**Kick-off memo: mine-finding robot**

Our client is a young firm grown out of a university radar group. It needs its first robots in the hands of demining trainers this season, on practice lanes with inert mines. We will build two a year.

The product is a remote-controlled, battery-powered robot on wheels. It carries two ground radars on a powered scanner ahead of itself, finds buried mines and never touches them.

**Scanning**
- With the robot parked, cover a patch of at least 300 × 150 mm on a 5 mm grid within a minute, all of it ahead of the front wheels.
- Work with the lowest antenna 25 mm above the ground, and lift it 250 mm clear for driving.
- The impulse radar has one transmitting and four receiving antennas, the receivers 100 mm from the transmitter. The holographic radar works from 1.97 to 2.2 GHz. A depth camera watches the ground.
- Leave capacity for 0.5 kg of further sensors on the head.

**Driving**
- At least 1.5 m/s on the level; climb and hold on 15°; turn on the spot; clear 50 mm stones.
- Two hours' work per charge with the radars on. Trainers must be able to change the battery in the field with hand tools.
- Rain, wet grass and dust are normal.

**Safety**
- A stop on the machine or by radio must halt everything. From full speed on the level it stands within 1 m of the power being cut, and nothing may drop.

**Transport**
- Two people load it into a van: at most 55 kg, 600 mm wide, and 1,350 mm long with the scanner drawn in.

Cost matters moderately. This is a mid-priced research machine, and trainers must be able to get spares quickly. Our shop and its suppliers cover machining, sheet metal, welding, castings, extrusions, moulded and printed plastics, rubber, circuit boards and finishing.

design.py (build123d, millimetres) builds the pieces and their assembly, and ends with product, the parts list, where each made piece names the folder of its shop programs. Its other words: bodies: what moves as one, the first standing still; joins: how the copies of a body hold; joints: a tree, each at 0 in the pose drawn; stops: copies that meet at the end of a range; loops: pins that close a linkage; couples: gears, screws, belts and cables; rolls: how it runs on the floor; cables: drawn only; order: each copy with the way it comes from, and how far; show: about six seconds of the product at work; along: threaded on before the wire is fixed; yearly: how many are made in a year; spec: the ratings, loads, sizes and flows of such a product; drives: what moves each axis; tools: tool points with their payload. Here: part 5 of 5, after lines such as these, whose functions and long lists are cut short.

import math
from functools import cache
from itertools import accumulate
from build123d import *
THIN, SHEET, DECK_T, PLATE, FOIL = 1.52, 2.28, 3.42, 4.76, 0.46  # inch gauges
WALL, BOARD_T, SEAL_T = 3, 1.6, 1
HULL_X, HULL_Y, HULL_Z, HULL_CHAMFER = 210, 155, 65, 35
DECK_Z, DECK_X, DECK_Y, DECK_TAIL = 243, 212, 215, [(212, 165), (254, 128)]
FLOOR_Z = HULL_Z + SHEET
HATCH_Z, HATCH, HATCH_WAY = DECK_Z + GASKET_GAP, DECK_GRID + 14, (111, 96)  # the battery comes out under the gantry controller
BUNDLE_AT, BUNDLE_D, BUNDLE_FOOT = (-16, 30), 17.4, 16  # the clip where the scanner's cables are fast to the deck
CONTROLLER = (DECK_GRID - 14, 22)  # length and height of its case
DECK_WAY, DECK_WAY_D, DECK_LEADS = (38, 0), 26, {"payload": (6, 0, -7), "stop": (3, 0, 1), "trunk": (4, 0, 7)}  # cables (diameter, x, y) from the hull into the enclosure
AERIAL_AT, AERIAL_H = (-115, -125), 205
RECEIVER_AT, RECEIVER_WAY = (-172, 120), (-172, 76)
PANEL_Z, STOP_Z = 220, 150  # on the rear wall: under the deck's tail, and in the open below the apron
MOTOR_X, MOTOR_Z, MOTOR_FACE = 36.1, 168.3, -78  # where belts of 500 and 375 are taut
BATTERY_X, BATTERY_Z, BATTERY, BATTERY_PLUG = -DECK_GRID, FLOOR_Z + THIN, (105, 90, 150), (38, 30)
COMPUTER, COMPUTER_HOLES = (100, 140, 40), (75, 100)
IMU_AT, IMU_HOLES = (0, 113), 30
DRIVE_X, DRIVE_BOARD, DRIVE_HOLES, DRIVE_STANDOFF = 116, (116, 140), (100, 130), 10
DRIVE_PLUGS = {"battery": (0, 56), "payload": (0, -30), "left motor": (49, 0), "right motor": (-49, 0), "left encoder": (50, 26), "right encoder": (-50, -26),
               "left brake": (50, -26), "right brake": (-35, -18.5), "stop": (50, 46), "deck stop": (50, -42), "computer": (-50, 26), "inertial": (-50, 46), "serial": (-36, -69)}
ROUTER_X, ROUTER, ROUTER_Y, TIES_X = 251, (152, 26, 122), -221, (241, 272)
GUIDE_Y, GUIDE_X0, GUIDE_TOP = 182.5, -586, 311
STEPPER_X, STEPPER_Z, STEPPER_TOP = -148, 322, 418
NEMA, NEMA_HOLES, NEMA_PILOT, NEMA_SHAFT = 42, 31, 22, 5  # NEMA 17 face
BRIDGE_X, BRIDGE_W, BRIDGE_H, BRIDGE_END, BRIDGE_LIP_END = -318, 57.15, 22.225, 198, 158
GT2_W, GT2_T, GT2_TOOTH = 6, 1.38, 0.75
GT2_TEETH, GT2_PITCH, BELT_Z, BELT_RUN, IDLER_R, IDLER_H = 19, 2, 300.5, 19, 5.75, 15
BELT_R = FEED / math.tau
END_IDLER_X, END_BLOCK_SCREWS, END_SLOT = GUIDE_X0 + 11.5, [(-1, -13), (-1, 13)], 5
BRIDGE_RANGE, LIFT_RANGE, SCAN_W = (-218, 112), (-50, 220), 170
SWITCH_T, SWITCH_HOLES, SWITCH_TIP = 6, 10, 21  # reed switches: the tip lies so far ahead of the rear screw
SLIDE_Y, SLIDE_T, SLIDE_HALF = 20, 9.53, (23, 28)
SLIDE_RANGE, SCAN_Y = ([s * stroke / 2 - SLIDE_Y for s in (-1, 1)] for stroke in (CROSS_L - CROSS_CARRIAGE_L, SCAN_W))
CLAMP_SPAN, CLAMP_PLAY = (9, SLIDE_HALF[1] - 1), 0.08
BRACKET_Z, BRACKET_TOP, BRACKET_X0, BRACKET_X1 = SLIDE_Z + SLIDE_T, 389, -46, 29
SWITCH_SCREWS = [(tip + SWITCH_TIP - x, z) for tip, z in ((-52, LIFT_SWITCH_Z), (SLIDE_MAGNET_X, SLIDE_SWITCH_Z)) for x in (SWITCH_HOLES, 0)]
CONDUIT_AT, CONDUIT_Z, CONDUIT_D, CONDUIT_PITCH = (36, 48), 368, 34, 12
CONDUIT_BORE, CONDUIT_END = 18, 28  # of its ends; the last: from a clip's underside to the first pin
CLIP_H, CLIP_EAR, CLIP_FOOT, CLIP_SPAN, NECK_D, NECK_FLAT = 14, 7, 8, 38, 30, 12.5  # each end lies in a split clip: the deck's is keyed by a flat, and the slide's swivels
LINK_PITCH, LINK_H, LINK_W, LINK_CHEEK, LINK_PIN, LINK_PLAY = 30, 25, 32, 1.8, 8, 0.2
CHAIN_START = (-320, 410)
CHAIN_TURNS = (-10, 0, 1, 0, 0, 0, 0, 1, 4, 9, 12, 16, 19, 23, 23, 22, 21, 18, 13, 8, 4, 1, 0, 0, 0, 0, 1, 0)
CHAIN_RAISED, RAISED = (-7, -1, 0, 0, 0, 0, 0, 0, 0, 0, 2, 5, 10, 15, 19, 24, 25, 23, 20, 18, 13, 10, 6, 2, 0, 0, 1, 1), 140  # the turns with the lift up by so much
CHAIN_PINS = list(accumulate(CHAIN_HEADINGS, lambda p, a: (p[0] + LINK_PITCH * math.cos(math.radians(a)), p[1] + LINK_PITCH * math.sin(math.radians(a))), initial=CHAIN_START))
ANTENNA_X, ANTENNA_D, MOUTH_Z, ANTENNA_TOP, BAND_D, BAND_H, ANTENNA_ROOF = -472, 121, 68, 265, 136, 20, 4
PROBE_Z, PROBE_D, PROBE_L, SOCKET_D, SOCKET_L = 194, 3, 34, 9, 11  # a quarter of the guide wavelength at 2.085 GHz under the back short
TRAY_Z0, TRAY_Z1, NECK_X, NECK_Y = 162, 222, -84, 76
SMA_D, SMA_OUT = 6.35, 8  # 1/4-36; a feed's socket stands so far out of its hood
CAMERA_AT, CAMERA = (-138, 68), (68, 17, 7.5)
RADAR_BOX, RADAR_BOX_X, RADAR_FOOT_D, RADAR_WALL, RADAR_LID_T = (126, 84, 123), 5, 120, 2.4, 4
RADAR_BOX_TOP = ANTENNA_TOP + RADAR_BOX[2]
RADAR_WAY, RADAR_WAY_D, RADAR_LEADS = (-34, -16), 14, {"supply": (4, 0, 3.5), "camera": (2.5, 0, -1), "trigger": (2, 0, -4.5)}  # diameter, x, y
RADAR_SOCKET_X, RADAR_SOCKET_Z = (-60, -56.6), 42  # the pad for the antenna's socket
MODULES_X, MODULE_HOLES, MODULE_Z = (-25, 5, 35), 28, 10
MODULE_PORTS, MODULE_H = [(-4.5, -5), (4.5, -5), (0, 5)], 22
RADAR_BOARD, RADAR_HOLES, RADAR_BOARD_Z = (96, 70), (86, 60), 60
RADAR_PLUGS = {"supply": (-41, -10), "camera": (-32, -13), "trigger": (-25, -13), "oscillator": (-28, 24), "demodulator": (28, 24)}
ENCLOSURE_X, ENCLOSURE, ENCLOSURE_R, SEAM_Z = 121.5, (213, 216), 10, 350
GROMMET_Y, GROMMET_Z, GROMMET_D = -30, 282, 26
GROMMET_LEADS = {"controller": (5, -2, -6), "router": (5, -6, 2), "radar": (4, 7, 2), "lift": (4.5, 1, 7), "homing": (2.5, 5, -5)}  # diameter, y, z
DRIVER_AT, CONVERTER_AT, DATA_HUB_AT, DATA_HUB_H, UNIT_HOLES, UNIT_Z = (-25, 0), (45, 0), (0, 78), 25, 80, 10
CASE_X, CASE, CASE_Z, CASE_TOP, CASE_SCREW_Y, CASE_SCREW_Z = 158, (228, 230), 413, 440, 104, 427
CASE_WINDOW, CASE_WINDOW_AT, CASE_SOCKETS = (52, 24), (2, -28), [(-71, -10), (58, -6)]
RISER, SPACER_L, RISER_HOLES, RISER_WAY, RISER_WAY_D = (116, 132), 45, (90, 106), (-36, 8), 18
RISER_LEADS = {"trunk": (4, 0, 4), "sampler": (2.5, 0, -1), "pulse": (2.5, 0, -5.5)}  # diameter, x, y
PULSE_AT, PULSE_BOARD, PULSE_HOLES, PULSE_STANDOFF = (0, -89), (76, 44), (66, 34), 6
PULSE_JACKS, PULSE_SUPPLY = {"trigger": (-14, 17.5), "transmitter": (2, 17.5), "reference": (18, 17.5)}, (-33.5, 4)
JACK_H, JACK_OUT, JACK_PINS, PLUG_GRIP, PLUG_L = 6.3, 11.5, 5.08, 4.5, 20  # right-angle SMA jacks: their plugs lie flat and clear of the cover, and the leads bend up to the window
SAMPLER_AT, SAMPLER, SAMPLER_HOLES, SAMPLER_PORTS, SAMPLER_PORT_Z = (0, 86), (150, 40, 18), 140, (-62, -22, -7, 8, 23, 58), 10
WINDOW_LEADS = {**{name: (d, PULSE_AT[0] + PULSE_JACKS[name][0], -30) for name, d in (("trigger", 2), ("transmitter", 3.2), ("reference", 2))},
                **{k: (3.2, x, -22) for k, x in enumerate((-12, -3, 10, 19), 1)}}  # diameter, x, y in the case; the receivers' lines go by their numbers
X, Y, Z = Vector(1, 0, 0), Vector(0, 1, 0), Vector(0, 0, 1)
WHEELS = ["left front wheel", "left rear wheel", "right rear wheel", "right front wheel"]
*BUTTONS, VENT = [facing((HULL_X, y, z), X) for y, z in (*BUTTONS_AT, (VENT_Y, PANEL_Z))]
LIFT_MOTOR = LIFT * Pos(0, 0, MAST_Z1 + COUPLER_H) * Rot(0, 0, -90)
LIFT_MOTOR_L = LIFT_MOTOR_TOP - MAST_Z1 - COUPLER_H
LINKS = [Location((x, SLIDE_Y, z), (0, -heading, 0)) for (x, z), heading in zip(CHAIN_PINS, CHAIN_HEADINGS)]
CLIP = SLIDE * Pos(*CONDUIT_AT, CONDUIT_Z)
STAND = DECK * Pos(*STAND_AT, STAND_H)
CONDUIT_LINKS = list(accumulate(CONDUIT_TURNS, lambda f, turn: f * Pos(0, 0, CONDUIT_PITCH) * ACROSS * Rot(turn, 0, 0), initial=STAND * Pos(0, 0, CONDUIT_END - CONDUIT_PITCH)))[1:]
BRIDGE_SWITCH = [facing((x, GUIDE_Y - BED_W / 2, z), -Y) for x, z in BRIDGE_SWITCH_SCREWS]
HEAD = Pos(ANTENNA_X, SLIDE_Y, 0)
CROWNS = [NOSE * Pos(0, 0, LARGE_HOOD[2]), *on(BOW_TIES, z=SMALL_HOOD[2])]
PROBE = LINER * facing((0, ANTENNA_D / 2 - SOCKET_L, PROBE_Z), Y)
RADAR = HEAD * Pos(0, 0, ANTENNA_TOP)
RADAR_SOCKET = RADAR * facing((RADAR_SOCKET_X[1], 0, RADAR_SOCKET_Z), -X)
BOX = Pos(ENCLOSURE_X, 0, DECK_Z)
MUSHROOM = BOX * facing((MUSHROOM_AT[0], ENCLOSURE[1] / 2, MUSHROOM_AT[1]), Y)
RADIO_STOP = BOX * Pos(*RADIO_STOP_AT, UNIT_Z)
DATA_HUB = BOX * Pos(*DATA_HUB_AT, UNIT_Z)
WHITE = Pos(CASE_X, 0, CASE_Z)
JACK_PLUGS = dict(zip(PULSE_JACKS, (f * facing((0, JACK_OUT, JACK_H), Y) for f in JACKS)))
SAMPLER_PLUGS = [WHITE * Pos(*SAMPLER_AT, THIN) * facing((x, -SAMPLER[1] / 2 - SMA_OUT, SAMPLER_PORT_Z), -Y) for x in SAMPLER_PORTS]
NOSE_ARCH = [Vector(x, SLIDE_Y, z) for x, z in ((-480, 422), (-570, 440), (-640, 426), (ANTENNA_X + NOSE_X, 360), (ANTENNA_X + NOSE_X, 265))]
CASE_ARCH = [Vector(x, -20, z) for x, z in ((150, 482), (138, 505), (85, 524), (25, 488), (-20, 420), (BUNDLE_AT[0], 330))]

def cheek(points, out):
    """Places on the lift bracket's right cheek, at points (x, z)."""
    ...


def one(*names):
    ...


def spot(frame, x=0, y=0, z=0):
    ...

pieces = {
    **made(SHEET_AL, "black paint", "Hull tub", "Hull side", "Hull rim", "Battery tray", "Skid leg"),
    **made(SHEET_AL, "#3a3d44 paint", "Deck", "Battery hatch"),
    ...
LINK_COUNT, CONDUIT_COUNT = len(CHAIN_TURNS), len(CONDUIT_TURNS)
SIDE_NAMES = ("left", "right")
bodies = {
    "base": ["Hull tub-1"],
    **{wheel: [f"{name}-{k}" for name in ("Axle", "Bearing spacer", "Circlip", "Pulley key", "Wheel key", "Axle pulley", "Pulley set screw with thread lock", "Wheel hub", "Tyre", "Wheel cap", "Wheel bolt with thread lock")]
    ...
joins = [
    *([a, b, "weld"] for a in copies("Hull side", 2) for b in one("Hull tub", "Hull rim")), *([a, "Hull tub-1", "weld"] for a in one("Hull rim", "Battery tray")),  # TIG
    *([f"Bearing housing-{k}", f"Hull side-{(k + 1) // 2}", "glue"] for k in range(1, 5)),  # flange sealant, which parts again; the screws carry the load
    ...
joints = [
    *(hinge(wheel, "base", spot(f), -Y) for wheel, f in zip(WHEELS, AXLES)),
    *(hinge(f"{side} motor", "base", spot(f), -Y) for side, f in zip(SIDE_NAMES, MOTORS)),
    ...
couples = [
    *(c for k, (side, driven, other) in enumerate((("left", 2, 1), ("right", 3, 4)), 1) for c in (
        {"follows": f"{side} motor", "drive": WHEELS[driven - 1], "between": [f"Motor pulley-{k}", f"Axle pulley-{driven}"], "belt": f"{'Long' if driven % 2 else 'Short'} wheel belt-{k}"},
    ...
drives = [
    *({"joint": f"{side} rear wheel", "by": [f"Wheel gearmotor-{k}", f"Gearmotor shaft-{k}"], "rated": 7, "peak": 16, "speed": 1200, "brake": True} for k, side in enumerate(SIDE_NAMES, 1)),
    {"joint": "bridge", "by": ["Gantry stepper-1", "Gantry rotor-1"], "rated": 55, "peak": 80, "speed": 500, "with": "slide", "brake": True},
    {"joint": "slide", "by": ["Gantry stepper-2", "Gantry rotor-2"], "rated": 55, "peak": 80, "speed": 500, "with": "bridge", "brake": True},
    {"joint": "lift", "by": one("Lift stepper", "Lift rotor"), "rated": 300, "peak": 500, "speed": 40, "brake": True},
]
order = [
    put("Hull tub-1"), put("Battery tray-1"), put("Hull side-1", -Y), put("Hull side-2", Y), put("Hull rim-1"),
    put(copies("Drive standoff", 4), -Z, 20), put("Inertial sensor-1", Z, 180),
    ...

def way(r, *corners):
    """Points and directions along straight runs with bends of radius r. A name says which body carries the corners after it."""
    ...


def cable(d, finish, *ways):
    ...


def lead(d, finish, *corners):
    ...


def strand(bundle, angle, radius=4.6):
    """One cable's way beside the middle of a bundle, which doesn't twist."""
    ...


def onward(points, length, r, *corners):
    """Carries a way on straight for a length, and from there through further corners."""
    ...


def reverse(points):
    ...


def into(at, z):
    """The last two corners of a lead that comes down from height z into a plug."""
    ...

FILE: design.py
def h_belt():
    """The GT2 belt, 6 wide, from the slide's clamp round both steppers and back."""
    halves = []
    for side, s in zip(SIDE_NAMES, (-1, 1)):
        inner, outer, corner = s * (GUIDE_Y - BELT_R), s * (GUIDE_Y + BELT_R), s * (GUIDE_Y - BELT_R - IDLER_R)
        out, span = s * Y, BELT_RUN + IDLER_R
        run = [("slide", BRIDGE_X - BELT_RUN, SLIDE_Y + s * CLAMP_SPAN[1], out), ("bridge", BRIDGE_X - BELT_RUN, corner, out), ("bridge", BRIDGE_X - span, inner, -X),
               ("base", END_IDLER_X, inner, -X), ("base", END_IDLER_X - BELT_R, s * GUIDE_Y, out), ("base", END_IDLER_X, outer, X),
               ("base", STEPPER_X, outer, X), (f"{side} gantry rotor", STEPPER_X + BELT_R, s * GUIDE_Y, -out), ("base", STEPPER_X, inner, -X),
               ("bridge", BRIDGE_X + span, inner, -X), ("bridge", BRIDGE_X + BELT_RUN, corner, -out)]
        halves.append([(body, Vector(x, y, BELT_Z), -s * heading) for body, x, y, heading in run][::-s])
    return cable(GT2_T, BLACK_LEAD, *halves)


def hull_cables():
    plug = {name: Vector(DRIVE_X + x, y, HULL_Z + DRIVE_STANDOFF + BOARD_T + 6) for name, (x, y) in DRIVE_PLUGS.items()}
    pack = Vector(BATTERY_X + BATTERY_PLUG[0], BATTERY_PLUG[1], BATTERY_Z + BATTERY[2] + 8)
    face, flank, usb = COMPUTER[0] / 2, COMPUTER[1] / 2, plug["serial"]
    (gx, gy), (ax, ay) = RECEIVER_WAY, AERIAL_AT
    power, stop, charge = (Vector(spot(f, z=-24)) for f in BUTTONS)
    low, high, slack = 96, 212, 165  # leads pass under the motors or over them; each that goes to the deck has a loop, so that the deck lifts far enough to unplug it
    leads = [lead(5, colour, pack + (8, s * 3.6, 0), pack + (40, s * 3.6, 0), (-20, pack.Y + s * 3.6, high), *into(plug["battery"] + Y * s * 3.6, high)) for s, colour in ((-1, RED_LEAD), (1, BLACK_LEAD))]
    for side, s in zip(SIDE_NAMES, (1, -1)):
        can, brake, encoder = (Vector(s * MOTOR_X, s * y, MOTOR_Z - r) for y, r in ((40, 29), (62, 26), (79, 22)))
        leads += [lead(3.5, colour, can + Y * u, can + (0, u, -12), *into(plug[f"{side} motor"] + Y * u, can.Z - 12)) for u, colour in ((-2.5, RED_LEAD), (2.5, BLACK_LEAD))]
        leads += [lead(3, colour, end, (end.X, end.Y, z), *into(plug[f"{side} {name}"], z)) for name, end, z, colour in (("brake", brake, 120, RED_LEAD), ("encoder", encoder, 115, GREY_LEAD))]

    def to_enclosure(name, colour, start, top, *further):
        d, _, y = DECK_LEADS[name]
        return lead(d, colour, *start, (190, start[-1][1], slack), (190, y, high), (DECK_WAY[0], y, high), (DECK_WAY[0], y, top), *further)

    return leads + [
        lead(3, BLACK_LEAD, power, power - X * 86, pack + Y * 40, pack + Y * 10),
        lead(4, RED_LEAD, charge, charge - X * 86, (-40, -12, pack.Z), pack - Y * 42, pack - Y * 10),
        lead(3, RED_LEAD, stop, stop - X * 20, *into(plug["stop"], STOP_Z)),
        lead(3.5, BLACK_LEAD, (face, plug["computer"].Y, low), *into(plug["computer"], low)),
        lead(3.5, GREY_LEAD, (face - 10, -flank, usb.Z), (face - 10, usb.Y - 31, usb.Z), usb - Y * 31, usb),
        lead(3, GREY_LEAD, (*IMU_AT, FLOOR_Z + 11), (*IMU_AT, low - 5), (30, flank + 9, low - 5), (plug["inertial"].X, flank + 6, low), *into(plug["inertial"], low)),
        lead(3, BLACK_LEAD, (ax, ay, DECK_Z - 12), (ax, ay, high), (-190, -100, high), (-190, -60, slack), (-76, -60, slack), (-76, -60, low), (-face, -60, low)),
        lead(3, BLACK_LEAD, (gx, RECEIVER_AT[1] - 31, DECK_Z + 12), (gx, gy, DECK_Z + 12), (gx, gy, high), (-110, 120, high), (-190, 100, slack), (-190, 60, slack), (-76, 60, slack), (-76, 60, low), (-face, 60, low)),
        to_enclosure("payload", BLACK_LEAD, [tuple(plug["payload"]), (*list(plug["payload"])[:2], slack)], 342, *into(spot(BOX, DRIVER_AT[0], -20, UNIT_Z + 62), 342)),
        to_enclosure("trunk", GREY_LEAD, [(face, 12, low), (80, 12, low), (80, 12, slack)], 300, (48, 60, 300), *into(spot(DATA_HUB, -25, 0, DATA_HUB_H), 300)),
        to_enclosure("stop", RED_LEAD, [tuple(plug["deck stop"]), (*list(plug["deck stop"])[:2], 140), (150, 3, slack)], 325, (58, -5, 325), (58, -60, 325), *into(spot(RADIO_STOP, -20, 0, DATA_HUB_H), 325))]


GROMMET_WAYS = {name: Vector(ENCLOSURE_X - ENCLOSURE[0] / 2, GROMMET_Y + y, GROMMET_Z + z) for name, (_, y, z) in GROMMET_LEADS.items()}
DRIVER_FACE, SOCKET_Z = ENCLOSURE_X + DRIVER_AT[0] - 25, HATCH_Z + SHEET + CONTROLLER[1] - 9


def deck_cables():
    plug_x, plug_z, front, rear = STEPPER_X + NEMA / 2 + 34, STEPPER_TOP - 21, BATTERY_X - CONTROLLER[0] / 2, BATTERY_X + CONTROLLER[0] / 2
    driver, converter = BOX * Pos(*DRIVER_AT, UNIT_Z + 62), BOX * Pos(*CONVERTER_AT, UNIT_Z + 32)
    hub_end, switch, stop = Vector(spot(DATA_HUB, 5 - UNIT_HOLES / 2, -10, 12)), Vector(spot(BRIDGE_SWITCH[1], 6, 0, SWITCH_T / 2)), Vector(spot(MUSHROOM, z=-36))
    supply, router, (x, y) = GROMMET_WAYS["controller"], GROMMET_WAYS["router"], RISER_WAY
    y += RISER_LEADS["trunk"][2]

    def to_controller(y):
        return (-40, y + 20, 305), (-40, y, SOCKET_Z), (rear, y, SOCKET_Z)

    return [
        cable(5, GREY_LEAD, way(60, (plug_x, -GUIDE_Y, plug_z), (-66, -GUIDE_Y, plug_z), (-30, -130, 388), (-8, -56, 330), (-10, -56, SOCKET_Z), (rear, -56, SOCKET_Z))),
        cable(5, GREY_LEAD, way(22, (plug_x, GUIDE_Y, plug_z), (-68, GUIDE_Y, plug_z), (-44, 160, 325), *to_controller(50))),
        cable(2.5, BLACK_LEAD, way(22, (STEPPER_X + 19, GUIDE_Y, STEPPER_TOP + 12), (-62, GUIDE_Y + 5, STEPPER_TOP + 8), (-36, 166, 325), *to_controller(58))),
        lead(2.5, BLACK_LEAD, switch, switch + X * 10, (switch.X + 10, switch.Y, DECK_Z + 1.5), (-208, switch.Y, DECK_Z + 1.5),
             (-208, 40, DECK_Z + 1.5), (-192, 40, SOCKET_Z), (front, 40, SOCKET_Z)),
        lead(5, BLACK_LEAD, (DRIVER_FACE, supply.Y, supply.Z), supply - X * 16, (-20, -44, SOCKET_Z + 4), (-45, -44, SOCKET_Z), (rear, -44, SOCKET_Z)),
        lead(4, BLACK_LEAD, spot(driver, 12, 20), spot(driver, 12, 20, 18), *into(spot(converter, 0, 20), DECK_Z + 90)),
        lead(3, RED_LEAD, spot(converter, 12, 28), spot(converter, 12, 28, 16), *into(spot(DATA_HUB, 28, 0, DATA_HUB_H), DECK_Z + UNIT_Z + 48)),
        lead(3, GREY_LEAD, spot(driver, -6, 28), spot(driver, -6, 28, 14), *into(spot(DATA_HUB, -10, 0, DATA_HUB_H), DECK_Z + 86)),
        lead(3, RED_LEAD, stop, stop - Y * 100, *into(spot(RADIO_STOP, 20, 0, DATA_HUB_H), stop.Z)),
        lead(4, GREY_LEAD, *into(spot(DATA_HUB, 10, 0, DATA_HUB_H), CASE_Z - 72)[::-1], spot(WHITE, x, y, -72), spot(WHITE, x, y, 18), spot(WHITE, x, SAMPLER_AT[1] - SAMPLER[1] / 2, 16)),
        cable(5, GREY_LEAD, way(17, hub_end, hub_end - X * 24, (hub_end.X - 24, 20, 296), router + X * 34, router - X * 26, (-14, -36, 340)),
              way(45, (-14, -36, 340), (-14, -32, 440), (20, -78, 412), (54, -118, 376), (102, -127, 334), (165, -133, 296), (ROUTER_X, -133, 288), (ROUTER_X, ROUTER_Y + ROUTER[1] / 2, 288)))]


def to_plug(plug, run):
    """The last two corners of a coaxial line that runs straight into its plug."""
    return [spot(plug, z=PLUG_L - PLUG_GRIP + z) for z in (run, 0)]


def to_jack(name):
    """The corners of a coaxial line from under the window to its jack on the pulse board."""
    _, x, y = WINDOW_LEADS[name]
    return [spot(WHITE, x, y, PULSE_STANDOFF + BOARD_T + JACK_H), to_plug(JACK_PLUGS[name], 0)[1]]


def case_cables():
    converter, port_y = BOX * Pos(*CONVERTER_AT, UNIT_Z + 32), SAMPLER_AT[1] - SAMPLER[1] / 2
    x, pulse, sampler = RISER_WAY[0], *(RISER_WAY[1] + RISER_LEADS[name][2] for name in ("pulse", "sampler"))
    supply = spot(WHITE * Pos(*PULSE_AT), *PULSE_SUPPLY, PULSE_STANDOFF + BOARD_T + 4)
    leads = [
        lead(2.5, RED_LEAD, spot(converter), spot(converter, z=55), spot(WHITE, x, pulse, -68), spot(WHITE, x, pulse, 22), *into(supply, CASE_Z + 22)),
        lead(2.5, RED_LEAD, spot(converter, -10), spot(converter, -10, 0, 45), spot(WHITE, x, sampler, -78), spot(WHITE, x, sampler, 13), spot(WHITE, x - 18, sampler, 13), spot(WHITE, x - 12, port_y, 12))]
    for name, (u, v), plug, top in zip(("trigger", "reference"), CASE_SOCKETS, SAMPLER_PLUGS[::5], (462, 498)):
        arch = way(18, spot(WHITE, u, v, 36.5), spot(WHITE, u, v, top - CASE_Z), *into(spot(WHITE, *WINDOW_LEADS[name][1:], CASE_TOP - CASE_Z), top))
        leads += [cable(2, BLACK_LEAD, arch, way(9, arch[-1][1], *to_jack(name))), lead(2, BLACK_LEAD, spot(WHITE, u, v, 17.5), spot(WHITE, u, v, 9), *to_plug(plug, 15))]
    return leads


def radar_plug(name):
    x, y = RADAR_PLUGS[name]
    return Vector(spot(RADAR, RADAR_BOX_X + x, y, RADAR_BOARD_Z + BOARD_T + 5))


def into_radar(name, top):
    """The last corners of a lead that comes down from height top, through the radar's lid and into its plug."""
    x, y = RADAR_WAY[0], RADAR_WAY[1] + RADAR_LEADS[name][2]
    return "head", spot(HEAD, x, y, top), spot(HEAD, x, y, RADAR_BOX_TOP - 18), radar_plug(name) + Z * 18, radar_plug(name)


def head_cables():
    def port(module, k):
        return Vector(spot(RADAR, MODULES_X[module] + MODULE_PORTS[k][0], MODULE_PORTS[k][1], MODULE_Z + MODULE_H))

    def jumper(a, b, rise):
        return lead(2, BLUE_LEAD, "head", a, a + Z * rise, b + Z * rise, b)

    level_z, feed, over, elbow = ANTENNA_TOP + RADAR_SOCKET_Z, port(1, 2), RADAR_BOARD_Z + 22, spot(PROBE, z=SOCKET_L + 23.5)
    return [
        jumper(port(0, 1), port(1, 0), 10), jumper(port(1, 1), port(2, 0), 10), jumper(port(0, 0), port(2, 1), 18),
        lead(2, BLUE_LEAD, "head", feed, (feed.X, feed.Y, level_z), spot(RADAR, -10, 16, RADAR_SOCKET_Z), spot(RADAR, -34, 16, RADAR_SOCKET_Z), spot(RADAR_SOCKET, z=-15), spot(RADAR_SOCKET, z=-8)),
        lead(3, GREY_LEAD, "head", spot(RADAR_SOCKET, z=11), spot(RADAR_SOCKET, z=24), (*elbow[:2], level_z), elbow, spot(PROBE, z=SOCKET_L + 12.5)),
        *(lead(2.5, BLACK_LEAD, "head", port(k, 2), port(k, 2) + Z * 15, port(k, 2) + (0, 36, 15), spot(RADAR, MODULES_X[k], 41, over), *into(radar_plug(name), ANTENNA_TOP + over))
          for k, name in ((0, "oscillator"), (2, "demodulator"))),
        cable(2.5, BLACK_LEAD, way(24, "head", spot(HEAD, *CAMERA_AT, TRAY_Z0 + WALL + CAMERA[2]), spot(HEAD, *CAMERA_AT, 250), spot(HEAD, -86, 36, 340), spot(HEAD, -84, -17, 412), *into_radar("camera", 412)))]

def scanner_cables():
    """One bundle runs from its clip on the deck through the conduit, the lift bracket and the chain. Five coaxial lines and the radar's lead lie round the lift motor's lead;
    the position trigger's lead lies beside them as far as the head, and the two switches' leads as far as the slide."""
    (clip_x, clip_y), lying, first, last, low = BUNDLE_AT, DECK_Z + BUNDLE_D / 2 + 1.5, STAND.position + Z * CONDUIT_END, CLIP.position + Z * CONDUIT_END, BRACKET_Z + 28
    arch = way(70, *CASE_ARCH)
    rise = way(22, CASE_ARCH[-1], (clip_x, CASE_ARCH[-1].Y, lying), (clip_x, clip_y - 10, lying))[1:]
    on_deck = way(18, rise[-1][1], (clip_x, first.Y, lying), (first.X, first.Y, lying), first - Z * 10)[1:]
    hose = [(f"conduit link {k}", Vector(spot(f, z=CONDUIT_PITCH / 2)), f.z_axis.direction) for k, f in enumerate(CONDUIT_LINKS, 1)]
    dip = way(22, "slide", last - Z * 20, (last.X, last.Y, low), (last.X - 2, SLIDE_Y + 4, low), (CHAIN_START[0], SLIDE_Y, low), (CHAIN_START[0], SLIDE_Y, CHAIN_START[1] - 12))
    links = [(f"chain link {k}", Vector(spot(f, LINK_PITCH / 2)), f.x_axis.direction) for k, f in enumerate(LINKS, 1)]
    ahead = way(14, "head", links[-1][1], links[-1][1] + links[-1][2] * 22, NOSE_ARCH[0])[1:] + way(70, "head", *NOSE_ARCH)[1:]
    bundle = arch + rise + on_deck + hose + dip + links + ahead
    clip, stand, root, top = (len(part) for part in (arch + rise, arch + rise + on_deck[:2], arch + rise + on_deck + hose + dip[:2], bundle[:-len(ahead)]))

    leads = []
    for k, crown in enumerate(CROWNS):
        socket, points, (_, x, y) = Vector(spot(crown, z=SMA_OUT)), strand(bundle, 60 * k), WINDOW_LEADS[k or "transmitter"]
        points = onward(points, 12, 11, *into(socket, socket.Z + (18 if k else 10)))
        tail = [spot(WHITE, x, y, THIN + SAMPLER_PORT_Z), *to_plug(SAMPLER_PLUGS[k], 12)] if k else to_jack("transmitter")
        leads.append(cable(3.2, BLUE_LEAD, onward(reverse(points), 6, 11, spot(WHITE, x, y, 41), *tail)))

    lift_switch, slide_switch, trigger = (strand(bundle, angle, 7.2) for angle in (150, 30, 270))

    def to_enclosure(name, finish, points, *further):
        hole = GROMMET_WAYS[name]
        return cable(GROMMET_LEADS[name][0], finish, onward(reverse(points), 14, 15, "base", hole - X * 20, *(further or [(DRIVER_FACE, hole.Y, hole.Z)])))

    def to_controller(d, finish, points, x):
        return cable(d, finish, onward(reverse(points[1:]), 10, 9, "base", (x, HATCH / 2 + 10, SOCKET_Z + 4), (x, HATCH / 2, SOCKET_Z + 4)))

    def to_switch(points, k):
        tail = Vector(spot(cheek(SWITCH_SCREWS, SWITCH_T / 2)[k], 6))
        return onward(points, points[-1][1].Z - tail.Z, 9, "slide", tail + X * 14, tail)

    def to_radar(points, name):
        return onward(points[:top + 2], 16, 14, *into_radar(name, 416))

    plug, hub_end = Vector(spot(LIFT_MOTOR, NEMA / 2 + 34, 0, LIFT_MOTOR_L - 21)), Vector(spot(DATA_HUB, 5 - UNIT_HOLES / 2, 8, 12))
    motor = onward(bundle[clip - 1:top - 8], 14, 15, "head", (-418, SLIDE_Y, 650), (-418, plug.Y - 18, plug.Z + 8), plug - Y * 18, plug)
    return leads + [
        to_enclosure("radar", BLACK_LEAD, to_radar(strand(bundle, 300), "supply")[clip - 1:], GROMMET_WAYS["radar"] + X * 30, hub_end - X * 36, hub_end),
        to_enclosure("lift", GREY_LEAD, motor),
        to_enclosure("homing", BLACK_LEAD, to_switch(lift_switch[clip - 1:root], 1)),
        to_controller(2.5, GREY_LEAD, to_switch(slide_switch[stand - 1:root], 3), -84),
        to_controller(2, GREEN_LEAD, to_radar(trigger, "trigger")[stand - 1:], -76)]


# Supply: the battery (25.6 V, 270 Wh, 35 A and 60 A for 10 s) is switched by the power button, charged from the socket beside it, and feeds the drive board through the 40 A fuse on its lid.
#   The robot draws 28 A with every drive at its rating, and 50 A while both wheel drives peak.
#   left motion rail, 25.6 V, behind a 30 A relay: the left wheel bridge (10 A, 21 A for a moment)
#   right motion rail, 25.6 V, behind a second 30 A relay: the right wheel bridge, and by the payload lead (7.5 A fuse, soft-start switch) the motors and brakes of the lift driver and the gantry controller (4.6 A together)
#   logic rail, 25.6 V, 3 A fuse: the computer (1 A), the stop loop (0.6 A) and the radio stop
#   deck rail, 25.6 V, 3 A fuse, by the payload lead: the converter (1.4 A), and the logic and encoders of the lift driver and the gantry controller (0.2 A), which so stay awake in a stop
#   12 V 5 A from the converter: sampler, pulse board, and through the hub's fused outlets the router and the radar board
#   5 V from a regulator on each board: controllers, pulse timer, encoders, inertial sensor, oscillator, demodulator, camera
# Stop loop: the motor stop button on the hull, the radio stop and the emergency stop on the enclosure lie in series. The loop feeds both wheel brakes, both relay coils and the bridges' enable,
#   so opening it, or losing the supply, cuts every drive and applies the brakes of the wheels, the gantry and the lift. When it closes it charges both rails' capacitors through 270 ohms;
#   the controller closes the relays when both rails are full, and then the soft-start switch.
# Wheel motors: a pair of wires each from a full bridge on the drive board; their brakes and encoders, the inertial sensor, the motor stop button and the radio stop: a lead each to its plug on that board.
# Gantry steppers with their encoders and brakes, the signal lamp, the bridge's home switch and, through the conduit, the slide's: a lead each from the gantry controller.
# Lift stepper with its encoder and brake, and its switch, which a magnet works at each end of the stroke: a lead each from the lift driver, through the conduit.
# Computer: USB to the drive board and the satellite receiver, coaxial to the aerial, and one trunk to the hub.
# Hub: Ethernet to the sampler and the router; CAN to the lift driver and on, beside its supply, to the gantry controller; by the radar's lead, USB to the camera and a serial line to the radar board.
# Holographic radar: the gantry controller gives a pulse every 5 mm of the scan, and the green lead takes it to the radar board's trigger plug.
# Impulse radar: one coaxial line from the pulse board to the transmitter's socket, four from the receivers' to the sampler; trigger and reference pass through the sockets on the case.
BLACK_LEAD, GREY_LEAD, RED_LEAD, BLUE_LEAD, GREEN_LEAD = "black rubber", "#c4c4c8 plastic", "red plastic", "#3550c0 plastic", "#7fb88a plastic"
cables = [h_belt(), *hull_cables(), *deck_cables(), *case_cables(), *head_cables(), *scanner_cables()]


def raised(share):
    """The lift and its chain, a share of the way up; two links are left to close the loop."""
    return {"lift": share * RAISED, **{f"chain link {k}": share * (b - a) for k, (a, b) in enumerate(zip(CHAIN_TURNS, CHAIN_RAISED), 1) if k not in (1, 16)}}


product = {
    "name": "Demining radar robot",
    "yearly": 2,
    "pieces": pieces,
    "bodies": bodies,
    "joins": joins,
    "joints": joints,
    "loops": [{"between": [f"chain link {LINK_COUNT}", "head"], "at": [CHAIN_PINS[-1][0], SLIDE_Y, CHAIN_PINS[-1][1]], "axis": list(Y)},
              *({"between": [f"conduit link {CONDUIT_COUNT}", "slide"], "at": spot(CLIP, z=z), "axis": list(Z)} for z in (0, CLIP_H))],  # the swivel bears at both its collars
    "stops": [{"joint": "bridge", "at": BRIDGE_RANGE[0], "between": ["Bridge-1", "Bridge buffer-3"]},
              *({"joint": "slide", "at": end, "between": ["Cross carriage-1", f"Slide buffer-{k}"]} for k, end in enumerate(SLIDE_RANGE, 1)),
              {"joint": "lift", "at": LIFT_RANGE[0], "between": one("Stop sleeve", "Stop ring")}, {"joint": "lift", "at": LIFT_RANGE[1], "between": one("Buffer", "Nut block")}],
    "couples": couples,
    "drives": drives,
    "rolls": {"along": list(-X), "wheels": [[wheel, f"Tyre-{k}"] for k, wheel in enumerate(WHEELS, 1)]},
    "tools": [{"on": "Waveguide-1", "at": spot(HEAD, ANTENNA_D / 2 - 1, 0, MOUTH_Z), "payload_kg": 0.5}],  # further sensors; the radars themselves are drawn
    "cables": cables,
    "order": order,
    "show": [
        {"move": raised(1), "seconds": 1},
        {"move": {"roll": 300}, "seconds": 1},
        {"move": {**raised(0), "bridge": -170, "slide": SCAN_Y[0]}, "seconds": 1},
        *({"move": move, "seconds": seconds} for k in range(3) for move, seconds in (({"slide": SCAN_Y[1 - k % 2]}, 0.6), ({"bridge": -110 + 60 * k}, 0.3))),
        {"move": {"bridge": 0, "slide": 0}, "seconds": 0.6},
    ],
    "spec": {"grams": 43000, "volts": 25.6, "watts": 130, "run_hours": 2, "use": "outdoor"},
}
